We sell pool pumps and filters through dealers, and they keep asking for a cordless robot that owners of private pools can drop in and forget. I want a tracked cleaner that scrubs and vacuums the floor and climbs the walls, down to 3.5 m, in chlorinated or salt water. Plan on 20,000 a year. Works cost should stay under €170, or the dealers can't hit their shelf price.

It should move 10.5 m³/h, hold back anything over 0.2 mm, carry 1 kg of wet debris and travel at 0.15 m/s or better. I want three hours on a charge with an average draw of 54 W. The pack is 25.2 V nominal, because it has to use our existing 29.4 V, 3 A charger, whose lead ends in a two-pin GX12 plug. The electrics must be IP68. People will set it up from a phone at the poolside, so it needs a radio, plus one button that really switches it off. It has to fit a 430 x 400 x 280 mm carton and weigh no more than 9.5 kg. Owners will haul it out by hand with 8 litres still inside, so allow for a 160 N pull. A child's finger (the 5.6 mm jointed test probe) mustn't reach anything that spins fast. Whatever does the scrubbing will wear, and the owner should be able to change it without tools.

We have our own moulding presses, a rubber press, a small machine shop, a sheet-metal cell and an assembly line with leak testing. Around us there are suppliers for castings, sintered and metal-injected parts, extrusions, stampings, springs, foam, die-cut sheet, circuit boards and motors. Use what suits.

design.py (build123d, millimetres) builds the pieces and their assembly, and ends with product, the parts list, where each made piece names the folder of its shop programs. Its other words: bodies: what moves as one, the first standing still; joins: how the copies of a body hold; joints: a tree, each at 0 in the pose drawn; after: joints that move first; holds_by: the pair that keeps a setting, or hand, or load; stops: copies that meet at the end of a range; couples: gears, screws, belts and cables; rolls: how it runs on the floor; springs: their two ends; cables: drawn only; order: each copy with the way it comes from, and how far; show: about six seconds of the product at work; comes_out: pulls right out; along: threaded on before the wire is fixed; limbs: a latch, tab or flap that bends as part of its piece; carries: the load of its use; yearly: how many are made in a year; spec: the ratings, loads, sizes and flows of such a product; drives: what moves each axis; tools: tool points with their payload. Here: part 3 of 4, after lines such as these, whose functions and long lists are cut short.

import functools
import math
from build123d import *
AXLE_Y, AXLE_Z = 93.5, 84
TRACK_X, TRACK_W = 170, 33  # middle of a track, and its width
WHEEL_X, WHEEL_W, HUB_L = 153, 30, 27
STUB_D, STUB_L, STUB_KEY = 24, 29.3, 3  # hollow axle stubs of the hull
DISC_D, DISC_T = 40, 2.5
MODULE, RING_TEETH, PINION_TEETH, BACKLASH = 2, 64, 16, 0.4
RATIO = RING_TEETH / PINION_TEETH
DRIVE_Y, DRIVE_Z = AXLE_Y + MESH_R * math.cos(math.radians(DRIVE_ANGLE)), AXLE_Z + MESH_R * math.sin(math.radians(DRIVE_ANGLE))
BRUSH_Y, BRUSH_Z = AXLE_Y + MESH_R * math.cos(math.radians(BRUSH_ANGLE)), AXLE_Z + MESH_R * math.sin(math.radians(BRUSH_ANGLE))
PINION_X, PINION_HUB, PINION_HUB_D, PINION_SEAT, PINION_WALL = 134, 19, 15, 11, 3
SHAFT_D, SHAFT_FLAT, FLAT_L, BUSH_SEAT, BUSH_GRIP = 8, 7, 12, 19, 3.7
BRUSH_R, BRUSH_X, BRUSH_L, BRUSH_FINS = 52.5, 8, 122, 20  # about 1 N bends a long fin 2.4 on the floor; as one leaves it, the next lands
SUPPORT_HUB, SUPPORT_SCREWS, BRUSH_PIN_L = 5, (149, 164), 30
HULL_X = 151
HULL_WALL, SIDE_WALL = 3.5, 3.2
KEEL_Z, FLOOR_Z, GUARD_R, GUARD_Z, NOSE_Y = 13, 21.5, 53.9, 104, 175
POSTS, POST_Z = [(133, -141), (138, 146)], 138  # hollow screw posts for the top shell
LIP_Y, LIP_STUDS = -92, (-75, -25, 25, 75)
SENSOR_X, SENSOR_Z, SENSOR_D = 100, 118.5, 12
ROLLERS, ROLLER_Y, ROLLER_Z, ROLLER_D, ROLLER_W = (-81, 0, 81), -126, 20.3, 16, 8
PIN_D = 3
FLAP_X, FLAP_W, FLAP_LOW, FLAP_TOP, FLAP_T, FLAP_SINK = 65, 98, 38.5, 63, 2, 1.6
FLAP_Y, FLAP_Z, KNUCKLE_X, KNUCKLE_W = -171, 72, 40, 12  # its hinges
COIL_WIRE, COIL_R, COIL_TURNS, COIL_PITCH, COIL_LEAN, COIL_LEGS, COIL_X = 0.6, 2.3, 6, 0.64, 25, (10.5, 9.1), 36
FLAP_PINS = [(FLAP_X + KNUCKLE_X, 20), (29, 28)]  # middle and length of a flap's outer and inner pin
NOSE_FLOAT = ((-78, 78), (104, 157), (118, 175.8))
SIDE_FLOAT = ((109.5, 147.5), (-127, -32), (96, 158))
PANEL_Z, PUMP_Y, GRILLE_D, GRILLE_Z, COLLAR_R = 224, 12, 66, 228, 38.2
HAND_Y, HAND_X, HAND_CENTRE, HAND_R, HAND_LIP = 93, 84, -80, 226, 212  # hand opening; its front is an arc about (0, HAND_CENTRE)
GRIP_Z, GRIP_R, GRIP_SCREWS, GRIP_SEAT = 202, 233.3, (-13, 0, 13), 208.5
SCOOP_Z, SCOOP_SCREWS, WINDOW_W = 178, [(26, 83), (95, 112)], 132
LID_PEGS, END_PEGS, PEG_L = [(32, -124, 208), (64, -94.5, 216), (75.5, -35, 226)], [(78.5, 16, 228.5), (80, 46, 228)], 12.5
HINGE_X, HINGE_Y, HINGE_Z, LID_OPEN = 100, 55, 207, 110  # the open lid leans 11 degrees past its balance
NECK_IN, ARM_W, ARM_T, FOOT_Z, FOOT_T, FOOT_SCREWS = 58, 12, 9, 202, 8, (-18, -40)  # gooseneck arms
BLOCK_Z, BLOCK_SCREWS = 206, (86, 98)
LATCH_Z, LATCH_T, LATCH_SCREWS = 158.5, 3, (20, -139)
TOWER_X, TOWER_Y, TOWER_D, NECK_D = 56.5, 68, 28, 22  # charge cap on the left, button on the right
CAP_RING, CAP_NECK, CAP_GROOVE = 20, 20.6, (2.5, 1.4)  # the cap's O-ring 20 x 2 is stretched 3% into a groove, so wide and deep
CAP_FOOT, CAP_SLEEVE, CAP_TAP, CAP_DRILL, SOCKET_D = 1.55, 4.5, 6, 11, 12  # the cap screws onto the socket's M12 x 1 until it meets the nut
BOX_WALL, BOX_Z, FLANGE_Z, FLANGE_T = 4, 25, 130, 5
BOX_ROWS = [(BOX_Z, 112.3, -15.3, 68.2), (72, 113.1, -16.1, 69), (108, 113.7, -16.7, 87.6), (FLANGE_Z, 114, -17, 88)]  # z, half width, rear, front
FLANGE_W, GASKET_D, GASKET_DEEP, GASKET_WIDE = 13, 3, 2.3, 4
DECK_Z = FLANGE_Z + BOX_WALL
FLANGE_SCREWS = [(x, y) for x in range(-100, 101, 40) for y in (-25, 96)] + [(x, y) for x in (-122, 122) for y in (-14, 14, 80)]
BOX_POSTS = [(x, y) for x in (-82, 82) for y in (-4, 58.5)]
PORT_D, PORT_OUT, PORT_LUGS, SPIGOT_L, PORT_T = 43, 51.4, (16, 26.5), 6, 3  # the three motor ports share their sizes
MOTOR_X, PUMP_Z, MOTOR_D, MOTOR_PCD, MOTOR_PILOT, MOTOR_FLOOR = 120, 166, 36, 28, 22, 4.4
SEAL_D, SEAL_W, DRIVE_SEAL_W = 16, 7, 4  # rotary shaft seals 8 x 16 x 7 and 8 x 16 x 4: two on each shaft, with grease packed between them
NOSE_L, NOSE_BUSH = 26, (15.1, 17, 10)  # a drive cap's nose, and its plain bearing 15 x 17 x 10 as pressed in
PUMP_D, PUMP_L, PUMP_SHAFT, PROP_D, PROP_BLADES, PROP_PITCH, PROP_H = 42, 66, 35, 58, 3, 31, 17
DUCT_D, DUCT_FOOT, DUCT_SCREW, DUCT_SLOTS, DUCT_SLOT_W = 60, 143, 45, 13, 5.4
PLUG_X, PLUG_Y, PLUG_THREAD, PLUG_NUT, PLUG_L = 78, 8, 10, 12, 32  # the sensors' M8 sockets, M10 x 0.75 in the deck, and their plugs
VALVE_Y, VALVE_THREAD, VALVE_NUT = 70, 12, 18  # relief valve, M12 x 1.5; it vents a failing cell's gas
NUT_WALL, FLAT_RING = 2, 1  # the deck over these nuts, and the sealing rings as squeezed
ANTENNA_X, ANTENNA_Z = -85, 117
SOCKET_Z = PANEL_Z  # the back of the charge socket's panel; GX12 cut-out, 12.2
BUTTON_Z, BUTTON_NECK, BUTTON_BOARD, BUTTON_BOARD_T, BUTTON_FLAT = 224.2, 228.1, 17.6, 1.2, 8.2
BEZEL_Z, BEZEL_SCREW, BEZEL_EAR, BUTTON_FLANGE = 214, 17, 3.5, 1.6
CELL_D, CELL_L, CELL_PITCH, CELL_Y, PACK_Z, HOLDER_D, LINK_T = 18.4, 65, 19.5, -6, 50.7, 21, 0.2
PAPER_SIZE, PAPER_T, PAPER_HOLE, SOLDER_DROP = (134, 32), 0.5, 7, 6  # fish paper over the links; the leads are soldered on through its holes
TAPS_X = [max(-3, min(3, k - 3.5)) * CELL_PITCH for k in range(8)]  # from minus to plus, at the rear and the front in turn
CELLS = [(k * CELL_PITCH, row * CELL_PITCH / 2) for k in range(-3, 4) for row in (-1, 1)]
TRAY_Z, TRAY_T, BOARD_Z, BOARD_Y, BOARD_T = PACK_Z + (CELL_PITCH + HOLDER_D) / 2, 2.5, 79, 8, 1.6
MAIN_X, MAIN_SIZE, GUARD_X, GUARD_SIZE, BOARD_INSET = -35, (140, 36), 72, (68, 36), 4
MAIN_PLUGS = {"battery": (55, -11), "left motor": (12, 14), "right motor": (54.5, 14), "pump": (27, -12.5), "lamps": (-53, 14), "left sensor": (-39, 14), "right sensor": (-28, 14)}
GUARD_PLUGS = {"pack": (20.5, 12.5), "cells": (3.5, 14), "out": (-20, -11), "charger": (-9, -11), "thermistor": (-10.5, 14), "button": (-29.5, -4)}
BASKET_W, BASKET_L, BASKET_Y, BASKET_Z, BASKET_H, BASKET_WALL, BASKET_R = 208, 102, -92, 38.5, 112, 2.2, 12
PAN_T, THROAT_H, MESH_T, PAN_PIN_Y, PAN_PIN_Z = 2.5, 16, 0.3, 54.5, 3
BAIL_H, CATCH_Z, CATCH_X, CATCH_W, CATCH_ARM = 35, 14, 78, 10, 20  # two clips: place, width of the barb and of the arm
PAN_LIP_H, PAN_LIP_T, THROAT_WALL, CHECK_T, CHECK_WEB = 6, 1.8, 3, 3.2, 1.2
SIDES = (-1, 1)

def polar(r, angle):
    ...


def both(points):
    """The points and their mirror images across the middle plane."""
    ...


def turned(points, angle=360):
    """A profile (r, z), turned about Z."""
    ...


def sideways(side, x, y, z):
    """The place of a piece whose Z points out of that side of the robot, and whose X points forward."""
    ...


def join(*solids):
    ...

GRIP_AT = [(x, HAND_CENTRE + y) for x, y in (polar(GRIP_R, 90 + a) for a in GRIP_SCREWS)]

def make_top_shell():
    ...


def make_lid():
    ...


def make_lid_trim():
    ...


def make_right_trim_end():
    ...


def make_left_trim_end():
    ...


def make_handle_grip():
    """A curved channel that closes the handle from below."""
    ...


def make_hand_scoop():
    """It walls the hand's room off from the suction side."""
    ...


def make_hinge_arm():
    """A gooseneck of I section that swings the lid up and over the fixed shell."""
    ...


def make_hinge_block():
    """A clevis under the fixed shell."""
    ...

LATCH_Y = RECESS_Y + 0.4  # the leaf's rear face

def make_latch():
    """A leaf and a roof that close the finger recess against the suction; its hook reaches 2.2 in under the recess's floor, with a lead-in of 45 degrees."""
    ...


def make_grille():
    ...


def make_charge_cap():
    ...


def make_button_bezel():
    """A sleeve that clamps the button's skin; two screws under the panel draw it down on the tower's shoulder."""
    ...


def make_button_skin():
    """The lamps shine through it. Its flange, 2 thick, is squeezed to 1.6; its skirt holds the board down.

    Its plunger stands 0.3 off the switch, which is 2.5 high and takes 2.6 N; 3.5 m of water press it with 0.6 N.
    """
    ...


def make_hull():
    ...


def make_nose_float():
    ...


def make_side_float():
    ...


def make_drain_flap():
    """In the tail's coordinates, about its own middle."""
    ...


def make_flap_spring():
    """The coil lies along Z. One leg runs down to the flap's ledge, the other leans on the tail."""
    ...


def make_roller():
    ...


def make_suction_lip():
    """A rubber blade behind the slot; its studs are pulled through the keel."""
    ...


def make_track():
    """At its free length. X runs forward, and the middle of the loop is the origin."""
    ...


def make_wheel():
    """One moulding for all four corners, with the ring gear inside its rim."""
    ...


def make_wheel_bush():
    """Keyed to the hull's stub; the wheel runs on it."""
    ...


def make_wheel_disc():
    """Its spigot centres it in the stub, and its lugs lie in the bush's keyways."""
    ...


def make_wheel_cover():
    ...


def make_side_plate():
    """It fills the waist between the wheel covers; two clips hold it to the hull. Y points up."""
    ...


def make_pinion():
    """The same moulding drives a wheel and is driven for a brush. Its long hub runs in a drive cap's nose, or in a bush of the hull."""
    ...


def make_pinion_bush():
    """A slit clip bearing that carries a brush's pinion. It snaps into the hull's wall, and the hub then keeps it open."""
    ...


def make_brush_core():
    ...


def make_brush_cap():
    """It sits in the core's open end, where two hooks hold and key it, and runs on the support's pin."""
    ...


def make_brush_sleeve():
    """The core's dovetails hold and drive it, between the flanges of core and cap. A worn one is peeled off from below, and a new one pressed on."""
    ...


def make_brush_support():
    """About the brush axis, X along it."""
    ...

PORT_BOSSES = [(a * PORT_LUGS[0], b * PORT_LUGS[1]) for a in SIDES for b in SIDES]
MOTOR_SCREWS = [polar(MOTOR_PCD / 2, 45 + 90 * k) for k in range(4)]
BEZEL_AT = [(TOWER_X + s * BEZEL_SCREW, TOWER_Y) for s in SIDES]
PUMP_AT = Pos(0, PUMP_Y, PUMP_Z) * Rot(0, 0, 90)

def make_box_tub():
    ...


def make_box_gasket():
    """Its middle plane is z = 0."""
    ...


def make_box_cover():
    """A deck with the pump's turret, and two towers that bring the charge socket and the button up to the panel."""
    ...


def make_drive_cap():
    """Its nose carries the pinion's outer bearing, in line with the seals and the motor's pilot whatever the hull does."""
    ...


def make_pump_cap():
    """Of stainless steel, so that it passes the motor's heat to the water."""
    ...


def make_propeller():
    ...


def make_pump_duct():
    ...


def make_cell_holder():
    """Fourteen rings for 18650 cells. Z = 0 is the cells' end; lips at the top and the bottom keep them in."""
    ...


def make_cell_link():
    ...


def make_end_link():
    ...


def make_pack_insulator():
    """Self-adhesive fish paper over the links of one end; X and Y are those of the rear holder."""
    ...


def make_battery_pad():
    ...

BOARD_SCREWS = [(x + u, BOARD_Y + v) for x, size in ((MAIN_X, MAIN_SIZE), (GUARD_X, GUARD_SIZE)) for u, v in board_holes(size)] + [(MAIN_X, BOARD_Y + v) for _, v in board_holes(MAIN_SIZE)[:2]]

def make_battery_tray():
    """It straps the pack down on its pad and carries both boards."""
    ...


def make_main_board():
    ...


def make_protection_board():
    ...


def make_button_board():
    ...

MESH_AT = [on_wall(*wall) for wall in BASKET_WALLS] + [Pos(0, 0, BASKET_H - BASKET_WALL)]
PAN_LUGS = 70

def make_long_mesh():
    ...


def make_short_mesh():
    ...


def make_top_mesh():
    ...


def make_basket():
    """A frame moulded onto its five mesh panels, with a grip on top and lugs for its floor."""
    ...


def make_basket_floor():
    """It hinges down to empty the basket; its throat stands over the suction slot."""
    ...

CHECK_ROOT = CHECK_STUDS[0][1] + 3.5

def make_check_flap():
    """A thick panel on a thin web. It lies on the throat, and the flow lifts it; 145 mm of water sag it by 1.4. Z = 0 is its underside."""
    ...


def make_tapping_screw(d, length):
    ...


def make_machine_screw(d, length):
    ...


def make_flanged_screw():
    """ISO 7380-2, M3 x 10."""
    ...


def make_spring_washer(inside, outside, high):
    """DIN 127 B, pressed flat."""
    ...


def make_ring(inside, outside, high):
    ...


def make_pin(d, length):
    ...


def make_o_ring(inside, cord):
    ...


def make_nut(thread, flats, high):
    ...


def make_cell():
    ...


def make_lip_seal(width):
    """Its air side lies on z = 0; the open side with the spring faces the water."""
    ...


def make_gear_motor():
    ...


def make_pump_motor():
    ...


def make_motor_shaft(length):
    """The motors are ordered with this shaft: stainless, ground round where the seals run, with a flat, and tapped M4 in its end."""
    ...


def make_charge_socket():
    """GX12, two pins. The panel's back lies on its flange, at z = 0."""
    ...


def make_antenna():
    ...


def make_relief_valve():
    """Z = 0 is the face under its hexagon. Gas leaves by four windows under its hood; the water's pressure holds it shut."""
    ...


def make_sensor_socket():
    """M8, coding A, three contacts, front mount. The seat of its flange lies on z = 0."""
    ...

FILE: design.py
def make_sensor_plug():
    """It is moulded onto the sensor's lead, and is slim enough to pass the hull's hole and the sensor's nut. Its shoulder lies on z = 0."""
    with BuildPart() as plug:
        join(turned([(2.8, -6.5), (3.6, -6.5), (4, -6.1), (4, 0), (5, 0), (5, 7), (4.5, 7), (4.5, PLUG_L - 15), (3, PLUG_L - 6.5), (0, PLUG_L - 6.5), (0, 0.5), (2.8, 0.5)]))
    return plug.part


def make_infrared_sensor():
    """A potted reflex sensor, M12 x 1; its window is at +Z, and its flange lies on z = 0."""
    with BuildPart() as sensor:
        join(turned([(0, -20), (SENSOR_D / 2 - 0.5, -20), (SENSOR_D / 2, -19.5), (SENSOR_D / 2, 0), (8, 0), (8, 1.2), (7, 2), (0, 2)]))
    return sensor.part


# ---------------------------------------------------------------- Places; of each pair, the left one comes first
UP, DOWN, AHEAD, BACKWARD = [0, 0, 1], [0, 0, -1], [0, 1, 0], [0, -1, 0]
FLIP = Rot(180, 0, 0)
CORNERS = [(s, y) for y in (AXLE_Y, -AXLE_Y) for s in SIDES]  # the driven wheels, then the idlers
DRIVES_AT = [sideways(s, MOTOR_X, DRIVE_Y, DRIVE_Z) for s in SIDES]
PORTS_AT = [*DRIVES_AT, PUMP_AT]
HALF_TOOTH = 180 / PINION_TEETH
PINIONS_AT = [sideways(s, PINION_X, DRIVE_Y, DRIVE_Z) * Rot(0, 0, HALF_TOOTH) for s in SIDES] + [sideways(s, PINION_X, BRUSH_Y, BRUSH_Z) * Rot(0, 0, s * 90) for s in SIDES]
BRUSHES_AT = [sideways(s, BRUSH_X, BRUSH_Y, BRUSH_Z) * Rot(0, 0, s * 90) for s in SIDES]
PROP_AT = PUMP_AT * Pos(0, 0, PUMP_SHAFT - PINION_SEAT)
HUB_FLOOR, WASHER_T, SMALL_WASHER_T, LOCK_T, SMALL_LOCK_T = PINION_SEAT + PINION_WALL, 0.8, 0.5, 0.9, 0.8
HUBS_AT = [*PINIONS_AT[:2], PROP_AT]
PLUGS = both([(PLUG_X, PLUG_Y)])
ANTENNA_AT = Pos(ANTENNA_X, BOX_ROWS[-1][2] + BOX_WALL + 0.19, ANTENNA_Z) * Rot(-89.2, 0, 0)  # on the tub's rear wall, so that no coaxial lead ties the cover down
BASKET_AT = Pos(0, BASKET_Y, BASKET_Z)
SPRINGS_AT = [Plane((x, FLAP_Y, FLAP_Z), x_dir=(0, -1, 0), z_dir=(-1, 0, 0)).location for x in (-COIL_X, COIL_X + COIL_TURNS * COIL_PITCH)]
SENSORS_AT = [Pos(s * SENSOR_X, NOSE_Y - 0.05, SENSOR_Z) * Rot(-90, 0, 0) for s in SIDES]
CAP_AT, BUTTON_AT = Pos(-TOWER_X, TOWER_Y, 0), Pos(TOWER_X, TOWER_Y, 0)
PACK_ENDS = [Pos(0, CELL_Y, PACK_Z) * Rot(-90, 0, 0), Pos(0, CELL_Y + CELL_L, PACK_Z) * Rot(90, 0, 0)]  # Z points into the pack
# Seven pairs in series: the pairs lie head to tail, and the links join them at alternate ends.
CELLS_AT = [PACK_ENDS[k // 2 % 2] * Pos(x, z) for k, (x, z) in enumerate(CELLS)]
LINKS_AT = [PACK_ENDS[(k + 1) % 2] * Pos((k - 2.5) * CELL_PITCH, 0, -LINK_T) for k in range(6)]
END_LINKS_AT = [end * Pos(s * 3 * CELL_PITCH, 0, -LINK_T) for end, s in zip(PACK_ENDS, SIDES)]
PAPERS_AT = [end * Rot(0, 0, turn) * Pos(0, 0, -LINK_T - PAPER_T) for end, turn in zip(PACK_ENDS, (0, 180))]
THERMISTOR_AT = (2.5 * CELL_PITCH, 34, PACK_Z + CELL_PITCH / 2 + math.sqrt((CELL_D / 2 + 1.5) ** 2 - (CELL_PITCH / 2) ** 2))


def from_above(points, z):
    return [Pos(x, y, z) for x, y in points]


def from_below(points, z):
    return [Pos(x, y, z) * FLIP for x, y in points]


def centre(limits, side=1):
    x, y, z = (sum(pair) / 2 for pair in limits)
    return Pos(side * x, y, z)


def along_x(x, y, z, length):
    return sideways(1, x - length / 2, y, z)


if __name__ == "__main__":
    wheel, bush, disc, cover, track, plate = make_wheel(), make_wheel_bush(), make_wheel_disc(), make_wheel_cover(), make_track(), make_side_plate()
    pinion, pinion_bush, core, brush_cap, sleeve = make_pinion(), make_pinion_bush(), make_brush_core(), make_brush_cap(), make_brush_sleeve()
    flap, spring, roller, arm, clevis = make_drain_flap(), make_flap_spring(), make_roller(), make_hinge_arm(), make_hinge_block()
    drive_cap, gear_motor, drive_shaft, seal = make_drive_cap(), make_gear_motor(), make_motor_shaft(PINION_X + PINION_SEAT - MOTOR_X), make_lip_seal(SEAL_W)
    drive_seal, nose_bush, cell_ring, paper = make_lip_seal(DRIVE_SEAL_W), make_ring(*NOSE_BUSH), make_ring(10, 18, 0.3), make_pack_insulator()
    socket, socket_nut, plug = make_sensor_socket(), make_nut(PLUG_THREAD, PLUG_NUT, 2.5), make_sensor_plug()
    cell, holder, link, end_link, long_mesh, short_mesh = make_cell(), make_cell_holder(), make_cell_link(), make_end_link(), make_long_mesh(), make_short_mesh()
    sensor, sensor_nut, port_ring = make_infrared_sensor(), make_nut(12, 17, 4), make_o_ring(PORT_D, 2)
    short29, long29, screw35, screw42 = make_tapping_screw(2.9, 9.5), make_tapping_screw(2.9, 13), make_tapping_screw(3.5, 13), make_tapping_screw(4.2, 16)
    board_screw, m3, m4, washer, small_washer = make_tapping_screw(2.9, 8), make_flanged_screw(), make_machine_screw(4, 12), make_ring(4.3, 9, WASHER_T), make_ring(3.2, 7, SMALL_WASHER_T)
    lock, small_lock, screw_ring, socket_ring = make_spring_washer(4.1, 7.6, LOCK_T), make_spring_washer(3.1, 6.2, SMALL_LOCK_T), make_o_ring(3, 1), make_ring(10.2, 13, 1.24)
    long_pin, pin, hinge_pin, floor_pin = make_pin(PIN_D, FLAP_PINS[1][1]), make_pin(PIN_D, FLAP_PINS[0][1]), make_pin(4, 18), make_pin(PIN_D, 8)
    arm_screw, side_float = make_tapping_screw(3.5, 16), make_side_float()
    assembly = Compound(children=[
        make_hull(),  # Hull-1
        make_top_shell(),  # Top shell-1
        make_lid(),  # Lid-1
        make_lid_trim(),  # Lid trim-1

        make_left_trim_end(),  # Left trim end-1
        make_right_trim_end(),  # Right trim end-1
        *[Pos(x, y, z - PEG_L - 2) * FLIP * short29 for x, y, z in both(LID_PEGS + END_PEGS)],  # Trim screw
        *[place * screw42 for place in from_below(both(POSTS), POST_Z - 3)],  # Shell screw
        make_handle_grip(),  # Handle grip-1
        *[place * screw35 for place in from_below(GRIP_AT, GRIP_SEAT - 2.5)],  # Handle screw
        make_hand_scoop(),  # Hand scoop-1
        *[place * short29 for place in from_below(both(SCOOP_SCREWS), HAND_LIP - 6.5)],  # Scoop screw
        centre(NOSE_FLOAT) * make_nose_float(),  # Nose float-1
        *[centre(SIDE_FLOAT, s) * side_float for s in SIDES],  # Side float
        *[Pos(s * HINGE_X, HINGE_Y, HINGE_Z) * arm for s in SIDES],  # Hinge arm
        *[Pos(s * HINGE_X, HINGE_Y, HINGE_Z) * clevis for s in SIDES],  # Hinge block
        *[along_x(s * HINGE_X, HINGE_Y, HINGE_Z, 18) * hinge_pin for s in SIDES],  # Hinge pin
        *[place * arm_screw for place in from_below(both([(HINGE_X, y) for y in FOOT_SCREWS]), FOOT_Z - FOOT_T)],  # Arm screw
        *[place * short29 for place in from_below(both([(HINGE_X, y) for y in BLOCK_SCREWS]), HINGE_Z - 4.5)],  # Block screw
        make_latch(),  # Latch-1
        *[place * long29 for place in from_below(both([LATCH_SCREWS]), LATCH_Z - LATCH_T)],  # Latch screw
        Pos(0, PUMP_Y, GRILLE_Z) * make_grille(),  # Outlet grille-1
        *[sideways(s, TRACK_X, 0, AXLE_Z) * track for s in SIDES],  # Track
        *[sideways(s, WHEEL_X, y, AXLE_Z) * wheel for s, y in CORNERS],  # Wheel
        *[sideways(s, WHEEL_X + WHEEL_W, y, AXLE_Z) * Rot(0, 0, 0 if y > 0 else 180) * cover for s, y in CORNERS],  # Wheel cover
        *[sideways(s, HULL_X, y, AXLE_Z) * bush for s, y in CORNERS],  # Wheel bush
        *[sideways(s, HULL_X + STUB_L, y, AXLE_Z) * disc for s, y in CORNERS],  # Wheel disc
        *[sideways(s, HULL_X + STUB_L + DISC_T, y, AXLE_Z) * screw42 for s, y in CORNERS],  # Wheel screw
        *[sideways(s, WHEEL_X + WHEEL_W + 0.2, 0, AXLE_Z) * Rot(0, 0, 90 - 90 * s) * plate for s in SIDES],  # Side plate
        *[place * pinion for place in PINIONS_AT],  # Pinion
        *[place * Pos(0, 0, HUB_FLOOR) * washer for place in HUBS_AT],  # Hub washer
        *[place * Pos(0, 0, HUB_FLOOR + WASHER_T) * lock for place in HUBS_AT],  # Hub lock washer
        *[place * Pos(0, 0, HUB_FLOOR + WASHER_T + LOCK_T) * m4 for place in HUBS_AT],  # Hub screw
        *[place * Pos(0, 0, HUB_FLOOR) * small_washer for place in PINIONS_AT[2:]],  # Brush washer
        *[place * Pos(0, 0, HUB_FLOOR + SMALL_WASHER_T) * small_lock for place in PINIONS_AT[2:]],  # Brush lock washer
        *[place * Pos(0, 0, HUB_FLOOR + SMALL_WASHER_T + SMALL_LOCK_T) * long29 for place in PINIONS_AT[2:]],  # Brush screw
        *[sideways(s, HULL_X, BRUSH_Y, BRUSH_Z) * pinion_bush for s in SIDES],  # Pinion bush
        *[place * core for place in BRUSHES_AT],  # Brush core
        *[place * sleeve for place in BRUSHES_AT],  # Brush sleeve
        *[place * brush_cap for place in BRUSHES_AT],  # Brush cap
        Pos(0, BRUSH_Y, BRUSH_Z) * make_brush_support(),  # Brush support-1
        along_x(0, BRUSH_Y, BRUSH_Z, BRUSH_PIN_L) * make_pin(SHAFT_D, BRUSH_PIN_L),  # Brush pin-1
        *[place * screw35 for place in from_above([(0, y) for y in SUPPORT_SCREWS], GUARD_Z + HULL_WALL)],  # Support screw
        *[Pos(s * FLAP_X, 0, 0) * flap for s in SIDES],  # Drain flap
        *[along_x(s * x, FLAP_Y, FLAP_Z, length) * pin for x, length in FLAP_PINS[:1] for s in SIDES],  # Outer flap pin
        *[along_x(s * x, FLAP_Y, FLAP_Z, length) * long_pin for x, length in FLAP_PINS[1:] for s in SIDES],  # Inner flap pin
        *[place * spring for place in SPRINGS_AT],  # Flap spring
        *[sideways(1, x, ROLLER_Y, ROLLER_Z) * roller for x in ROLLERS],  # Roller
        *[along_x(x, ROLLER_Y, ROLLER_Z, 20) * pin for x in ROLLERS],  # Roller pin
        Pos(0, LIP_Y, KEEL_Z) * make_suction_lip(),  # Suction lip-1
        *[place * sensor for place in SENSORS_AT],  # Infrared sensor
        *[place * Pos(0, 0, -HULL_WALL - 4.52) * sensor_nut for place in SENSORS_AT],  # Sensor nut
        make_box_tub(),  # Box tub-1
        Pos(0, 0, FLANGE_Z - GASKET_DEEP / 2) * make_box_gasket(),  # Box gasket-1
        make_box_cover(),  # Box cover-1
        *[place * screw35 for place in from_above(FLANGE_SCREWS, DECK_Z)],  # Flange screw
        *[place * screw42 for place in from_below(BOX_POSTS, FLOOR_Z)],  # Box screw
        *[place * drive_cap for place in DRIVES_AT],  # Drive cap
        PUMP_AT * make_pump_cap(),  # Pump cap-1
        *[place * gear_motor for place in DRIVES_AT],  # Gear motor
        *[place * Rot(0, 0, HALF_TOOTH) * drive_shaft for place in DRIVES_AT],  # Gear motor shaft
        PUMP_AT * make_pump_motor(),  # Pump motor-1
        PUMP_AT * make_motor_shaft(PUMP_SHAFT),  # Pump motor shaft-1
        *[PUMP_AT * Pos(0, 0, MOTOR_FLOOR + k * SEAL_W) * seal for k in (0, 1)],  # Lip seal
        *[place * Pos(0, 0, MOTOR_FLOOR + k * DRIVE_SEAL_W) * drive_seal for place in DRIVES_AT for k in (0, 1)],  # Drive seal
        *[place * Pos(0, 0, NOSE_L - NOSE_BUSH[2]) * nose_bush for place in DRIVES_AT],  # Drive bearing
        *[place * Pos(0, 0, SPIGOT_L - 0.78) * port_ring for place in PORTS_AT],  # Port O-ring
        *[place * Pos(*p, MOTOR_FLOOR - 0.39) * screw_ring for place in PORTS_AT for p in MOTOR_SCREWS],  # Screw O-ring
        *[place * Pos(*p, MOTOR_FLOOR) * m3 for place in PORTS_AT for p in MOTOR_SCREWS],  # Motor screw
        *[place * Pos(*p, SPIGOT_L + PORT_T) * screw35 for place in PORTS_AT for p in PORT_BOSSES],  # Port screw
        PROP_AT * make_propeller(),  # Propeller-1
        Pos(0, PUMP_Y, 0) * make_pump_duct(),  # Pump duct-1
        *[place * screw35 for place in from_above(both([(DUCT_SCREW, PUMP_Y)]), DUCT_FOOT + 3)],  # Duct screw
        *[place * socket for place in from_above(PLUGS, DECK_Z + FLAT_RING)],  # Sensor socket
        *[place * socket_ring for place in from_above(PLUGS, DECK_Z - 0.12)],  # Sensor socket ring
        *[place * socket_nut for place in from_below(PLUGS, DECK_Z - NUT_WALL)],  # Sensor socket nut
        *[place * plug for place in from_above(PLUGS, DECK_Z + FLAT_RING + 3)],  # Sensor plug
        Pos(0, VALVE_Y, DECK_Z + FLAT_RING) * make_relief_valve(),  # Relief valve-1
        Pos(0, VALVE_Y, DECK_Z - 0.12) * make_ring(12.2, 15, 1.24),  # Valve ring-1
        Pos(0, VALVE_Y, DECK_Z - NUT_WALL) * FLIP * make_nut(VALVE_THREAD, VALVE_NUT, 4),  # Valve nut-1
        CAP_AT * Pos(0, 0, SOCKET_Z) * make_charge_socket(),  # Charge socket-1
        CAP_AT * Pos(0, 0, SOCKET_Z + 0.39) * make_o_ring(SOCKET_D, 1),  # Socket O-ring-1
        CAP_AT * Pos(0, 0, SOCKET_Z + 2.5) * make_nut(12, 14, 2),  # Socket nut-1
        CAP_AT * Pos(0, 0, PANEL_Z + 0.78) * make_o_ring(CAP_RING, 2),  # Cap O-ring-1
        CAP_AT * Pos(0, 0, PANEL_Z) * make_charge_cap(),  # Charge cap-1
        ANTENNA_AT * make_antenna(),  # Antenna-1
        BUTTON_AT * Pos(0, 0, BUTTON_Z) * make_button_board(),  # Button board-1
        BUTTON_AT * Pos(0, 0, BUTTON_NECK - 0.2) * make_button_skin(),  # Button skin-1
        BUTTON_AT * Pos(0, 0, BEZEL_Z) * make_button_bezel(),  # Button bezel-1
        *[place * short29 for place in from_above(BEZEL_AT, BEZEL_Z + BEZEL_EAR)],  # Bezel screw
        Pos(0, CELL_Y + CELL_L / 2, BOX_Z + BOX_WALL) * make_battery_pad(),  # Battery pad-1
        *[place * cell for place in CELLS_AT],  # Cell
        *[place * Pos(0, 0, CELL_L - 1.2) * cell_ring for place in CELLS_AT],  # Cell ring
        *[place * holder for place in PACK_ENDS],  # Cell holder
        *[place * link for place in LINKS_AT],  # Cell link
        *[place * end_link for place in END_LINKS_AT],  # End link
        *[place * paper for place in PAPERS_AT],  # Pack insulator
        Pos(*THERMISTOR_AT) * Rot(-90, 0, 0) * make_pin(3, 8),  # Thermistor-1
        make_battery_tray(),  # Battery tray-1
        *[place * screw35 for place in from_above(BOX_POSTS, TRAY_Z + TRAY_T)],  # Tray screw
        Pos(MAIN_X, BOARD_Y, BOARD_Z) * make_main_board(),  # Main board-1
        Pos(GUARD_X, BOARD_Y, BOARD_Z) * make_protection_board(),  # Protection board-1
        *[place * board_screw for place in from_above(BOARD_SCREWS, BOARD_Z + BOARD_T)],  # Board screw
        BASKET_AT * make_basket(),  # Basket-1
        *[BASKET_AT * MESH_AT[k] * long_mesh for k in (1, 3)],  # Long mesh
        *[BASKET_AT * MESH_AT[k] * short_mesh for k in (0, 2)],  # Short mesh
        BASKET_AT * MESH_AT[4] * make_top_mesh(),  # Top mesh-1
        BASKET_AT * make_basket_floor(),  # Basket floor-1
        *[BASKET_AT * along_x(s * PAN_LUGS, PAN_PIN_Y, PAN_PIN_Z, 8) * floor_pin for s in SIDES],  # Floor pin
        BASKET_AT * Pos(0, 0, THROAT_H) * make_check_flap(),  # Check flap-1
    ])


# ---------------------------------------------------------------- Product
def copies(name, first, last=None):
    """Name-1 to Name-first, or Name-first to Name-last."""
    return [f"{name}-{k}" for k in (range(first, last + 1) if last else range(1, first + 1))]


def made(material, finish, *names, **more):
    return {name: {"folder": name.lower().replace(" ", "_"), "material": material, "finish": finish, **more} for name in names}


def stainless(standard, *names, **more):
    return {name: {"bought": standard, "material": "stainless steel 316", "finish": "stainless steel", **more} for name in names}


def thread(male, d, pitch, z0, z1, at=(0, 0)):
    return {"male": male, "d": d, "pitch": pitch, "from": [*at, z0], "to": [*at, z1]}


def put(names, way=None, travel=40, **more):
    step = {"put": [names] if isinstance(names, str) else names}
    return {**step, **({"from": way, "travel": travel} if way else {}), **more}


def hinge(name, at, axis=(1, 0, 0), on="frame", **more):
    return {"name": name, "type": "hinge", "on": on, "moves": name, "at": list(at), "axis": list(axis), **more}


def lead(d, finish, *points):
    """A cable on the frame through these points."""
    ways = [Vector(*b) - Vector(*a) for a, b in zip((points[0], *points), (*points[1:], points[-1]))]
    return {"d": d, "finish": finish, "through": [["frame", list(p), list(w.normalized())] for p, w in zip(points, ways)]}


def into(board_x, plugs, name, dx=0, high=9):
    """The last two points of a lead: over a socket, and down in it. dx picks a pin."""
    x, y = board_x + plugs[name][0] + dx, BOARD_Y + plugs[name][1]
    return [(x, y, BOARD_Z + BOARD_T + high), (x, y, BOARD_Z + BOARD_T)]


into_main, into_guard = functools.partial(into, MAIN_X, MAIN_PLUGS), functools.partial(into, GUARD_X, GUARD_PLUGS)


def solder_spot(k, d, dx=0, up=1):
    """The start of a lead of diameter d: on the link above the k-th pair, and out through the paper's hole."""
    s = 1 if k % 2 else -1
    face, z = CELL_Y + CELL_L / 2 + s * (CELL_L / 2 + LINK_T), PACK_Z - SOLDER_DROP
    return [(TAPS_X[k] + dx, face + s * d / 2, z - up), (TAPS_X[k] + dx, face + s * (PAPER_T + d / 2 + 0.2), z + 2.5 * up)]


def cell_tap(k):
    """From its link along the outside of the paper, round the end of the pack and up through the tray."""
    s, end, start = (1 if k % 2 else -1), into_guard("cells", 2 * k - 7), solder_spot(k, 0.9, -1.5)
    (x, y, _), pin, z = start[1], end[0][0], PACK_Z + 3 + 1.1 * k
    return lead(0.9, "white rubber", *start, (x + 4, y + s * 0.2, z), (68, y + s * 0.8, z), (73, y - s * 4, z), (73.5, y - s * 15, z), (pin, 32.5, 69), (pin, 27.6, 81), (pin, 27.4, 91), (pin, 24.7, 95), *end)


def coil(x, y, r, z0, z1, start, sweep):
    """A service loop that lies nearly flat, anticlockwise from the angle `start`."""
    steps = round(sweep / 60)
    return [tuple(Vector(x, y, z0 + (z1 - z0) * k / steps) + Vector(*polar(r, start + sweep * k / steps))) for k in range(steps + 1)]


def pack_lead(colour, dx, *start):
    end = into_guard("pack", dx, 17)
    x = end[0][0]
    return lead(1.8, colour, *start, (x, 34, 70), (x, 28, 81), (x, 27.2, 93), (x, 28, 104), (x, 23, 109.5), (x, 18.5, 104.5), *end)


def sensor_lead(s):
    """Over the box's flange and down into its plug."""
    top = DECK_Z + FLAT_RING + 3 + PLUG_L - 6.5
    way = [(SENSOR_X, NOSE_Y - 20, SENSOR_Z), (SENSOR_X, 143, 120), (94, 122, 135), (88, 100, 152), (86, 60, 166), (82, 38, 177), (PLUG_X, PLUG_Y + 13, top + 19), (PLUG_X, PLUG_Y, top + 6), (PLUG_X, PLUG_Y, top)]
    return lead(4, "black rubber", *((s * x, y, z) for x, y, z in way))


def socket_lead(s, *way):
    return lead(2.5, "black rubber", (s * PLUG_X, PLUG_Y, DECK_Z + FLAT_RING - 12), (s * PLUG_X, PLUG_Y, DECK_Z + FLAT_RING - 14), *way)


def cartridge(k, cap, motor, seals):
    return {"group": f"cartridge {k}", "steps": [
        put(cap), *(put(s, port_way(k)) for s in seals), put(motor, [-v for v in port_way(k)], 60),
        put(copies("Screw O-ring", 4 * k - 3, 4 * k), port_way(k)), put(copies("Motor screw", 4 * k - 3, 4 * k), port_way(k))]}


def port_way(k):
    return ([-1, 0, 0], [1, 0, 0], UP)[k - 1]


def port_steps(k):
    return [put(f"Port O-ring-{k}", port_way(k), 20), put(f"@cartridge {k}", port_way(k), 140), put(copies("Port screw", 4 * k - 3, 4 * k), port_way(k))]


NAMED_SIDES = [(1, "left", -1), (2, "right", 1)]
POLES = [(-1, "red rubber"), (1, "black rubber")]
SHELL, BLACK, WHITE, SILVER = "#45423f plastic", "#262626 plastic", "white plastic", "#d2d2d2 paint"
GEAR_MOTOR = "planetary gear motor 36 mm, 24 V, 110 rpm, 1.5 N m, 1 A, encoder, made to order with a stainless shaft 8 x 25"
PUMP_MOTOR = "brushless motor 42 mm, 24 V, 3500 rpm, 0.1 N m, 37 W, stainless shaft 8 x 35"
SENSOR_SOCKET = "circular connector M8 A, 3 pins, panel, front mount, 60 V, 3 A, potted leads, IP68"
SOCKET = "GX aviation connector, 12 mm panel socket, 2 pins, 125 V, 5 A"
MOTOR_THREADS = [thread(False, 3, 0.5, 0, -7, p) for p in MOTOR_SCREWS]
SHAFT_END = PINION_X + PINION_SEAT - MOTOR_X
FLAP_TIPS = [[list((place * Pos(*p)).position) for p in ((COIL_R, -COIL_LEGS[0], 0), tuple(Vector(*polar(COIL_R, COIL_LEAN), COIL_TURNS * COIL_PITCH) + Vector(*polar(COIL_LEGS[1], COIL_LEAN + 90))))] for place in SPRINGS_AT]

product = {
    "name": "Tracked pool cleaning robot",
    "yearly": 20000,
    "pieces": {
        **made("ASA", SHELL, "Hull", "Top shell", "Lid", "Side plate", "Wheel cover", "Drain flap"),
        **made("ASA", BLACK, "Hand scoop"),
        **made("ABS", SILVER, "Lid trim", "Left trim end", "Right trim end"),
        **made("ASA", "#d8d8d8 plastic", "Outlet grille"),
        **made("ABS", BLACK, "Pump duct"),
        **made("PP-GF30", BLACK, "Handle grip", "Brush core", "Propeller"),
        **made("PBT-GF30", BLACK, "Hinge arm", "Pinion"),
        **made("PPS-GF40", BLACK, "Drive cap"),
        **made("stainless steel 316", "stainless steel", "Pump cap"),
        **made("acetal (POM)", BLACK, "Wheel", "Wheel disc", "Hinge block", "Latch", "Roller", "Brush support"),
        **made("acetal (POM)", WHITE, "Brush cap", "Pinion bush"),
        **made("HDPE", WHITE, "Wheel bush"),
        **made("rubber EPDM", "#bdbdbd rubber", "Track"),
        **made("rubber EPDM", "dark grey rubber", "Brush sleeve", "Suction lip"),
        **made("silicone", "black rubber", "Box gasket", "Check flap"),
        **made("silicone", "clear", "Button skin"),
        **made("PC-ABS V0", BLACK, "Box tub", "Box cover", "Cell holder", "Battery tray"),
        **made("acetal (POM)", BLACK, "Charge cap", threads=[thread(False, SOCKET_D, 1, CAP_SLEEVE, CAP_SLEEVE + CAP_TAP)]),
        **made("PBT-GF30", "#6a6a6a plastic", "Button bezel"),
        **made("PP", WHITE, "Basket", "Basket floor"),
        **made("fabric", "light grey fabric", "Long mesh", "Short mesh", "Top mesh"),
        **made("stainless spring steel 301", "stainless steel", "Flap spring", flexible=True),
        **made("steel DC01", "nickel", "Cell link", "End link"),  # the strip is bought nickel plated
        **made("foam", "black foam", "Battery pad"),
        **made("card", "#4f7a5c paper", "Pack insulator"),  # vulcanised fibre
        **made("foam", "black foam", "Nose float", "Side float"),  # rigid closed-cell PVC foam, which bears 3.5 m of water
        **made("FR4", "green", "Main board", "Protection board", "Button board"),
        "Gear motor": {"bought": GEAR_MOTOR, "material": "steel and zinc", "finish": "zinc steel", "grams": 409, "threads": MOTOR_THREADS},
        "Gear motor shaft": {"bought": GEAR_MOTOR, "material": "stainless steel 316", "finish": "stainless steel", "grams": 14, "threads": [thread(False, 4, 0.7, SHAFT_END, SHAFT_END - 11)]},
        "Pump motor": {"bought": PUMP_MOTOR, "material": "steel and aluminium", "finish": "aluminium", "grams": 450, "threads": MOTOR_THREADS},
        "Pump motor shaft": {"bought": PUMP_MOTOR, "material": "stainless steel 316", "finish": "stainless steel", "grams": 18, "threads": [thread(False, 4, 0.7, PUMP_SHAFT, PUMP_SHAFT - 11)]},
        "Lip seal": {"bought": "rotary shaft seal 8 x 16 x 7, type A, fkm, stainless spring", "material": "rubber FKM", "finish": "black rubber", "grams": 2},
        "Drive seal": {"bought": "rotary shaft seal 8 x 16 x 4, type A, fkm, stainless spring", "material": "rubber FKM", "finish": "black rubber", "grams": 1.2},
        "Drive bearing": {"bought": "polymer plain bearing 15 x 17 x 10, for use under water", "material": "PPS", "finish": BLACK, "grams": 0.7},
        "Port O-ring": {"bought": "ORING 43x2", "material": "rubber EPDM"},
        "Socket O-ring": {"bought": "ORING 12x1", "material": "rubber EPDM"},
        "Cap O-ring": {"bought": "ORING 20x2", "material": "rubber EPDM"},
        "Cell": {"bought": "lithium-ion cell 18650, 3.6 V, 3500 mAh", "material": "steel DC01", "finish": "nickel", "grams": 47},
        "Cell ring": {"bought": "self-adhesive insulating ring for 18650 cells, fish paper, 18 x 10 x 0.3", "material": "card", "finish": "#4f7a5c paper", "grams": 0.06},
        "Thermistor": {"bought": "NTC thermistor 10 k, epoxy bead with leads", "material": "epoxy", "finish": "black plastic", "grams": 0.3},
        "Charge socket": {"bought": SOCKET, "material": "brass, nickel plated", "finish": "nickel", "grams": 6, "threads": [thread(True, 12, 1, 0, 9.5)]},
        "Socket nut": {"bought": "panel nut M12 x 1", "material": "brass, nickel plated", "finish": "nickel", "grams": 1, "threads": [thread(False, 12, 1, 0, 2)]},
        "Infrared sensor": {"bought": "infrared reflex sensor M12 x 1, 3.3 V 20 mA, potted, IP68", "material": "PC", "finish": "#401010 plastic", "grams": 12, "threads": [thread(True, 12, 1, 0, -20)]},
        "Sensor nut": {"bought": "plastic panel nut M12 x 1", "material": "PA6", "finish": BLACK, "grams": 0.6, "threads": [thread(False, 12, 1, 0, 4)]},
        "Antenna": {"bought": "flexible antenna 2.4 GHz, 35 x 12, self-adhesive, coaxial lead", "material": "polyimide", "finish": BLACK, "grams": 1},
        "Sensor socket": {"bought": SENSOR_SOCKET, "material": "brass, nickel plated", "finish": "nickel", "grams": 6, "threads": [thread(True, PLUG_THREAD, 0.75, 0, -12), thread(False, 8, 1, 3, -4)]},
        "Sensor socket ring": {"bought": "flat rubber sealing ring 10.2 x 13 x 1.2", "material": "rubber EPDM", "finish": "black rubber", "grams": 0.1},
        "Sensor socket nut": {"bought": "panel nut M10 x 0.75", "material": "brass, nickel plated", "finish": "nickel", "grams": 1, "threads": [thread(False, PLUG_THREAD, 0.75, 0, 2.5)]},
        "Sensor plug": {"bought": "moulded cable plug M8 A, 3 pins, straight, IP68", "material": "TPU", "finish": BLACK, "grams": 5, "threads": [thread(True, 8, 1, 0, -6.5)]},
        "Relief valve": {"bought": "one-way relief valve for battery enclosures M12 x 1.5, opens at 0.2 bar, IP68", "material": "PA6", "finish": BLACK, "grams": 3, "threads": [thread(True, VALVE_THREAD, 1.5, 0, -8)]},
        "Valve ring": {"bought": "flat rubber sealing ring 12.2 x 15 x 1.2", "material": "rubber EPDM", "finish": "black rubber", "grams": 0.1},
        "Valve nut": {"bought": "nylon locknut M12 x 1.5", "material": "PA6", "finish": BLACK, "grams": 1, "threads": [thread(False, VALVE_THREAD, 1.5, 0, 4)]},
        "Screw O-ring": {"bought": "ORING 3x1", "material": "rubber EPDM"},
        **stainless("flanged button head screw ISO 7380-2 M3 x 10, with locking patch", "Motor screw", grams=0.8, threads=[thread(True, 3, 0.5, 0, -10)]),
        **stainless("spring lock washer M4, DIN 127 B, 4.1 x 7.6 x 0.9", "Hub lock washer", grams=0.2),
        **stainless("spring lock washer M3, DIN 127 B, 3.1 x 6.2 x 0.8", "Brush lock washer", grams=0.1),
        **stainless("TAPPING 2.9x8", "Board screw"),
        **stainless("TAPPING 2.9x9.5", "Trim screw", "Scoop screw", "Bezel screw", "Block screw"),
        **stainless("TAPPING 3.5x16", "Arm screw"),
        **stainless("TAPPING 2.9x13", "Latch screw", "Brush screw"),
        **stainless("TAPPING 3.5x13", "Handle screw", "Support screw", "Flange screw", "Port screw", "Duct screw", "Tray screw"),
        **stainless("TAPPING 4.2x16", "Shell screw", "Wheel screw", "Box screw"),
        **stainless("ISO7045 M4x12", "Hub screw"),  # fitted with threadlocker; the flats carry the torque
        **stainless("ISO7089 M3", "Brush washer"),
        **stainless("ISO7089 M4", "Hub washer"),
        **stainless("ISO2338 3x28", "Inner flap pin"),
        **stainless("ISO2338 3x20", "Outer flap pin", "Roller pin"),
        **stainless("grooved pin ISO 8745 3 x 8, half-length grooves", "Floor pin", grams=0.4),
        **stainless("grooved pin ISO 8742 4 x 18, centre grooves", "Hinge pin", grams=1.8),
        **stainless("grooved pin ISO 8742 8 x 30, centre grooves", "Brush pin", grams=12),
    },
    "bodies": {
        "frame": ["Hull-1"],
        **{f"{side} track": [f"Wheel-{k}", f"Wheel cover-{k}"] for k, side, _ in NAMED_SIDES},
        **{f"{side} idler": [f"Wheel-{k + 2}", f"Wheel cover-{k + 2}"] for k, side, _ in NAMED_SIDES},
        **{f"{side} pinion": [f"{n}-{k}" for n in ("Gear motor shaft", "Pinion", "Hub washer", "Hub lock washer", "Hub screw")] for k, side, _ in NAMED_SIDES},
        **{f"{side} brush": [*(f"Brush {n}-{k}" for n in ("core", "sleeve", "cap", "washer", "lock washer", "screw")), f"Pinion-{k + 2}"] for k, side, _ in NAMED_SIDES},
        **{f"{side} flap": [f"Drain flap-{k}"] for k, side, _ in NAMED_SIDES},
        **{f"roller {k}": [f"Roller-{k}"] for k in (1, 2, 3)},
        "propeller": ["Pump motor shaft-1", "Propeller-1", "Hub washer-3", "Hub lock washer-3", "Hub screw-3"],
        "lid": ["Lid-1", "Lid trim-1", "Latch-1", *copies("Trim screw", 6), *copies("Hinge arm", 2), *copies("Hinge pin", 2), *copies("Arm screw", 4), *copies("Latch screw", 2)],
        "charge cap": ["Charge cap-1"],
        "basket": ["Basket-1", *copies("Long mesh", 2), *copies("Short mesh", 2), "Top mesh-1"],
        "basket floor": ["Basket floor-1", "Check flap-1", *copies("Floor pin", 2)],
    },
    "joins": [
        *([f"Wheel cover-{k}", f"Wheel-{k}", "snap"] for k in (1, 2, 3, 4)),
        *([name, "Hull-1", "snap"] for name in (*copies("Side plate", 2), *copies("Outer flap pin", 2), *copies("Inner flap pin", 2), *copies("Roller pin", 3), *copies("Pinion bush", 2), "Suction lip-1")),
        *([f"Hinge pin-{k}", f"Hinge arm-{k}", "press"] for k in (1, 2)),
        *([f"Brush cap-{k}", f"Brush core-{k}", "snap"] for k in (1, 2)),
        *([name, "Pump cap-1", "press"] for name in copies("Lip seal", 2)),
        *([name, f"Drive cap-{k}", "press"] for k in (1, 2) for name in (*copies("Drive seal", 2 * k - 1, 2 * k), f"Drive bearing-{k}")),
        *([name, "Basket floor-1", "press"] for name in copies("Floor pin", 2)),
        *([name, "Basket-1", "overmould"] for name in (*copies("Long mesh", 2), *copies("Short mesh", 2), "Top mesh-1")),
        *([f"Cell link-{k}", name, "weld"] for k in range(1, 7) for name in copies("Cell", 2 * k - 1, 2 * k + 2)),
        *([f"End link-{k}", name, "weld"] for k, first in ((1, 1), (2, 13)) for name in copies("Cell", first, first + 1)),
        *([f"Cell ring-{k}", f"Cell-{k}", "glue"] for k in range(1, 15)),
        *([f"Pack insulator-{k}", f"End link-{k}", "glue"] for k in (1, 2)),
        ["Thermistor-1", "Cell-13", "glue"],
        ["Battery pad-1", "Box tub-1", "glue"],
        ["Antenna-1", "Box tub-1", "glue"],
        ["Charge socket-1", "Box cover-1", "glue"],  # its back is potted in epoxy, since the socket isn't sealed in itself
        ["Nose float-1", "Hand scoop-1", "glue"],  # the floats are stuck on with tape
        *([name, "Hull-1", "glue"] for name in copies("Side float", 2)),
        ["Brush pin-1", "Brush support-1", "press"],
        ["Outlet grille-1", "Pump duct-1", "snap"],
        ["Check flap-1", "Basket floor-1", "snap"],
    ],

    "joints": [
        *(hinge(f"{side} track", (s * TRACK_X, AXLE_Y, AXLE_Z), (-1, 0, 0)) for _, side, s in NAMED_SIDES),
        *(hinge(f"{side} idler", (s * TRACK_X, -AXLE_Y, AXLE_Z), (-1, 0, 0)) for _, side, s in NAMED_SIDES),
        *(hinge(f"{side} pinion", (s * MOTOR_X, DRIVE_Y, DRIVE_Z), (-1, 0, 0)) for _, side, s in NAMED_SIDES),
        *(hinge(f"{side} brush", (s * BRUSH_L / 2, BRUSH_Y, BRUSH_Z), (-1, 0, 0)) for _, side, s in NAMED_SIDES),
        hinge("propeller", (0, PUMP_Y, PUMP_Z), UP),
        # The weight of the water opens the flaps, and their springs shut them
        *(hinge(f"{side} flap", (s * FLAP_X, FLAP_Y, FLAP_Z), (-1, 0, 0), range=[0, 60], holds_by="load") for _, side, s in NAMED_SIDES),
        *(hinge(f"roller {k}", (x, ROLLER_Y, ROLLER_Z)) for k, x in enumerate(ROLLERS, 1)),
        hinge("lid", (0, HINGE_Y, HINGE_Z), (-1, 0, 0), range=[0, LID_OPEN], after={"latch": 6}, holds_by=["Latch-1", "Top shell-1"]),
        {"name": "charge cap", "type": "screw", "on": "frame", "moves": "charge cap", "at": [-TOWER_X, TOWER_Y, PANEL_Z], "axis": UP, "pitch": 1, "range": [0, 1800], "comes_out": True, "holds_by": ["Charge cap-1", "Cap O-ring-1"]},
        {"name": "basket", "type": "slide", "on": "frame", "moves": "basket", "at": [0, BASKET_Y, BASKET_Z], "axis": UP, "range": [0, 200], "comes_out": True, "after": {"latch": 6, "lid": LID_OPEN}, "holds_by": "hand"},  # the shut lid keeps it down
        hinge("basket floor", (0, BASKET_Y + PAN_PIN_Y, BASKET_Z + PAN_PIN_Z), on="basket", range=[0, 90], after={"latch": 6, "lid": LID_OPEN, "basket": 200, "left clip": 7, "right clip": 7}, holds_by=["left clip", "Basket-1"]),
    ],
    "limbs": [
        {"name": "latch", "of": "Latch-1", "box": [[-50, -170, 90], [50, -145, LATCH_Z - 5]], "at": [0, LATCH_Y + LATCH_T / 2, LATCH_Z - 5], "axis": [1, 0, 0], "range": [0, 6]},
        *({"name": f"{side} clip", "of": "Basket floor-1", "box": [[s * CATCH_X - CATCH_ARM / 2 - 1, -BASKET_L / 2 - 4, 0.5], [s * CATCH_X + CATCH_ARM / 2 + 1, -BASKET_L / 2, CATCH_Z + 6]],
           "at": [s * CATCH_X, BASKET_Y - BASKET_L / 2 - 2.3, BASKET_Z + 0.5], "axis": [1, 0, 0], "range": [0, 7]} for _, side, s in NAMED_SIDES),
        {"name": "check flap", "of": "Check flap-1", "box": [[-90, CHECK_ROOT, -0.1], [90, BASKET_L / 2, CHECK_T + 3]], "at": [0, BASKET_Y + CHECK_ROOT, BASKET_Z + THROAT_H + 0.6], "axis": [1, 0, 0], "range": [0, 60]},
    ],
    "stops": [
        {"joint": "lid", "at": 0, "between": ["Lid-1", "Top shell-1"]},
        {"joint": "lid", "at": LID_OPEN, "between": ["Hinge arm-1", "Top shell-1"]},
        *({"joint": f"{side} flap", "at": 0, "between": [f"Drain flap-{k}", "Hull-1"]} for k, side, _ in NAMED_SIDES),
        {"joint": "basket", "at": 0, "between": ["Basket floor-1", "Hull-1"]},
    ],
    "couples": [
        *({"follows": f"{side} pinion", "drive": f"{side} track", "ratio": RATIO, "between": [f"Pinion-{k}", f"Wheel-{k}"]} for k, side, _ in NAMED_SIDES),
        *({"follows": f"{side} brush", "drive": f"{side} track", "ratio": RATIO, "between": [f"Pinion-{k + 2}", f"Wheel-{k}"]} for k, side, _ in NAMED_SIDES),
        *({"follows": f"{side} idler", "drive": f"{side} track", "between": [f"Wheel-{k + 2}", f"Wheel-{k}"], "belt": f"Track-{k}"} for k, side, _ in NAMED_SIDES),
    ],
    "springs": [{"copy": f"Flap spring-{k}", "from": ["frame", FLAP_TIPS[k - 1][1]], "to": [f"{side} flap", FLAP_TIPS[k - 1][0]]} for k, side, _ in NAMED_SIDES],
    # 1.5 N m through 4:1 at 90%; the H-bridges limit the current to 1.2 times the rated one. 134 deg/s is 0.18 m/s at the middle of the track's band.
    "drives": [
        *({"joint": f"{side} track", "by": [f"Gear motor-{k}", f"Gear motor shaft-{k}"], "rated": 5.4, "peak": 6.5, "speed": 134} for k, side, _ in NAMED_SIDES),
        {"joint": "propeller", "by": ["Pump motor-1", "Pump motor shaft-1"], "rated": 0.1, "peak": 0.12, "speed": 21000},
    ],
    "tools": [{"on": "Basket floor-1", "at": [0, BASKET_Y, BASKET_Z], "payload_kg": 1}],
    "carries": [{"on": ["Basket floor-1"], "newtons": 10}],
    "rolls": {"along": AHEAD, "wheels": [[f"{side} track", f"Wheel-{k}"] for k, side, _ in NAMED_SIDES]},
    # Rails: pack, 7S2P, 25.2 V 7 Ah, 10 A fuse, switched by the protection board; logic, 3.3 V 0.6 A, from the main board's converter;
    #   charger, 29.4 V 3 A, from the socket to the protection board, where a diode keeps the socket's pins dead. It returns through a switch of its own,
    #   and the board keeps the robot switched off while it is plugged in.
    # Gear motors (1 A, 1.2 A peak) and their encoders: an H-bridge each on the main board, six-core leads.
    # Pump motor (2 A, 2.4 A peak): three-phase driver on the main board, three-core lead. A shunt and the driver's comparator cut the pulses at 2.4 A,
    #   and the same current tells the controller if the pump is dry or jammed.
    # Infrared sensors: inputs of the main board, three-core leads, plugged into the shut box from outside.
    # Button: a two-core lead to the protection board. One press wakes it and closes its switch; the next opens the switch, whatever the main board does,
    #   and so cuts the drives, the converter and the sensors. It also switches off once the motors have stood for half an hour. Off, the pack gives 12 uA.
    # Lamps: the button board, 3.3 V, four-core lead to the main board.
    # Antenna: on the tub's wall, coaxial lead to the radio module.
    # Cell taps and thermistor: the protection board's monitor, with a controller of its own; no lead passes its switches by.
    # Every lead of the cover has a service loop: it is plugged in with the cover held 120 above the rim.
    "cables": [
        pack_lead("black rubber", -2.5, *solder_spot(0, 1.8, 1, -1), (-51, -8, 38.5), (-40, -8, 38.5), (58, -8.2, 38.5), (69, -8, 41), (75, -2, 47), (77, 10, 50), (88, 28, 58)),
        pack_lead("red rubber", 2.5, *solder_spot(7, 1.8, 1), (64, 61.2, 51), (70, 60.5, 51), (75, 54, 50), (80, 48, 51), (92, 42, 58)),
        *(cell_tap(k) for k in range(8)),
        lead(1.2, "grey rubber", THERMISTOR_AT, (THERMISTOR_AT[0], 31.5, 68), (47, 31, 74), (46, 28, 82), (49, 26.6, 93), (56, 25, 98), (61, 22.5, 94), *into_guard("thermistor")),
        *(lead(1.8, colour, *into_guard("out", 2 * s, 17)[::-1], (44 + 2 * s, -4 + s, 106 + 2 * s), (28 + 2 * s, -4 + s, 106 + 2 * s), *into_main("battery", 2 * s, 17)) for s, colour in POLES),
        *(lead(1.8, colour, (2.7 * s - TOWER_X, TOWER_Y, SOCKET_Z - 10), (2 * s - TOWER_X, TOWER_Y, 136), (2 * s - TOWER_X, TOWER_Y, 130), (-49 + s, 63 + s, 121), (-20, 52 + s, 120.5), (40, 50 + s, 120.5), (84, 44 + s, 120.5),
               (97 + s, 28, 120.5), (97 + s, 6, 119), (86, -5 - s, 116), (72, -4 - s, 114), (64 + 1.5 * s, -3, 107), *into_guard("charger", 1.5 * s, 17)) for s, colour in POLES),
        *(lead(3, "black rubber", (s * 9.5, DRIVE_Y + 2, DRIVE_Z), (s * 3, DRIVE_Y - 4, DRIVE_Z), (s * 3.5, 33, DRIVE_Z), (s * 9, 25, 96), (s * 16, 22.5, 96), *into_main(f"{side} motor")) for _, side, s in NAMED_SIDES),
        # The pump's lead leaves the motor's rear face, and so passes the port ahead of it
        lead(3, "black rubber", (-13, PUMP_Y, PUMP_Z - PUMP_L), (-15.6, PUMP_Y, 93.6), (-22, PUMP_Y, 91), (-45, PUMP_Y, 93), (-68, 11.5, 95), (-78, 2, 96), (-68, -7.5, 97), (-40, -7.5, 98), (-22, -6, 98), (-11.5, -5, 95.5), *into_main("pump")),
        lead(2.2, "grey rubber", (TOWER_X - 2, TOWER_Y, BUTTON_Z), (TOWER_X - 2, TOWER_Y, 140), (TOWER_X - 3, TOWER_Y, 131), (45, 65, 124.5), (20, 55, 124.5), (-30, 53, 124.5), (-62, 52, 124.5), (-86, 60, 123), (-101, 54, 121), (-104, 38, 118),
             (-98, 26, 111), (-90, 22.5, 102), *into_main("lamps")),
        lead(1.6, "grey rubber", (TOWER_X + 2, TOWER_Y, BUTTON_Z), (TOWER_X + 2, TOWER_Y, 140), (TOWER_X + 3, TOWER_Y, 131), (67, 70, 124.5), (90, 74, 124), (102, 60, 124), (92, 38, 124.5), (60, 30, 123), (44, 22, 117), (40, 12, 108), (42, 5, 99), *into_guard("button")),
        *(sensor_lead(s) for s in SIDES),
        socket_lead(-1, (-76, 6, 115.5), *coil(-55, 6, 14, 112.5, 104, 210, 600), (-66, 21.5, 102), (-72.5, 22, 97), *into_main("left sensor")),
        socket_lead(1, (79, 10.5, 116), (83, 18, 114), (88, 32, 114.5), (88, 56, 114.5), (76, 72, 113), (40, 76, 113), (-12, 76, 113), (-44, 62, 114.5), (-58, 42, 114.5), (-62, 30, 112), (-63, 25, 105), (-63, 22.5, 97), *into_main("right sensor")),
        lead(1.1, "grey rubber", (ANTENNA_X - 12, -11.9, ANTENNA_Z - 3), (-99, -9, 108), (-99, 2, 98), (-91, 9, 91), (-89, 10, BOARD_Z + BOARD_T)),
    ],
    "order": [
        *({"group": f"cell {k + 1}", "steps": [put(f"Cell-{k + 1}"), put(f"Cell ring-{k + 1}", (AHEAD, BACKWARD)[k // 2 % 2], 10)]} for k in range(14)),
        {"group": "pack", "steps": [
            put("Cell holder-1"), *(put(f"@cell {k}", AHEAD, 80) for k in range(1, 15)), put("Cell holder-2", AHEAD, 20),
            put([*copies("Cell link", 6)[1::2], "End link-1"], BACKWARD, 10), put([*copies("Cell link", 6)[::2], "End link-2"], AHEAD, 10),
            put("Pack insulator-1", BACKWARD, 10), put("Pack insulator-2", AHEAD, 10), put("Thermistor-1", UP, 15)]},
        *(cartridge(k, f"Drive cap-{k}", [f"Gear motor-{k}", f"Gear motor shaft-{k}"], [*copies("Drive seal", 2 * k - 1, 2 * k), f"Drive bearing-{k}"]) for k in (1, 2)),
        cartridge(3, "Pump cap-1", ["Pump motor-1", "Pump motor shaft-1"], copies("Lip seal", 2)),
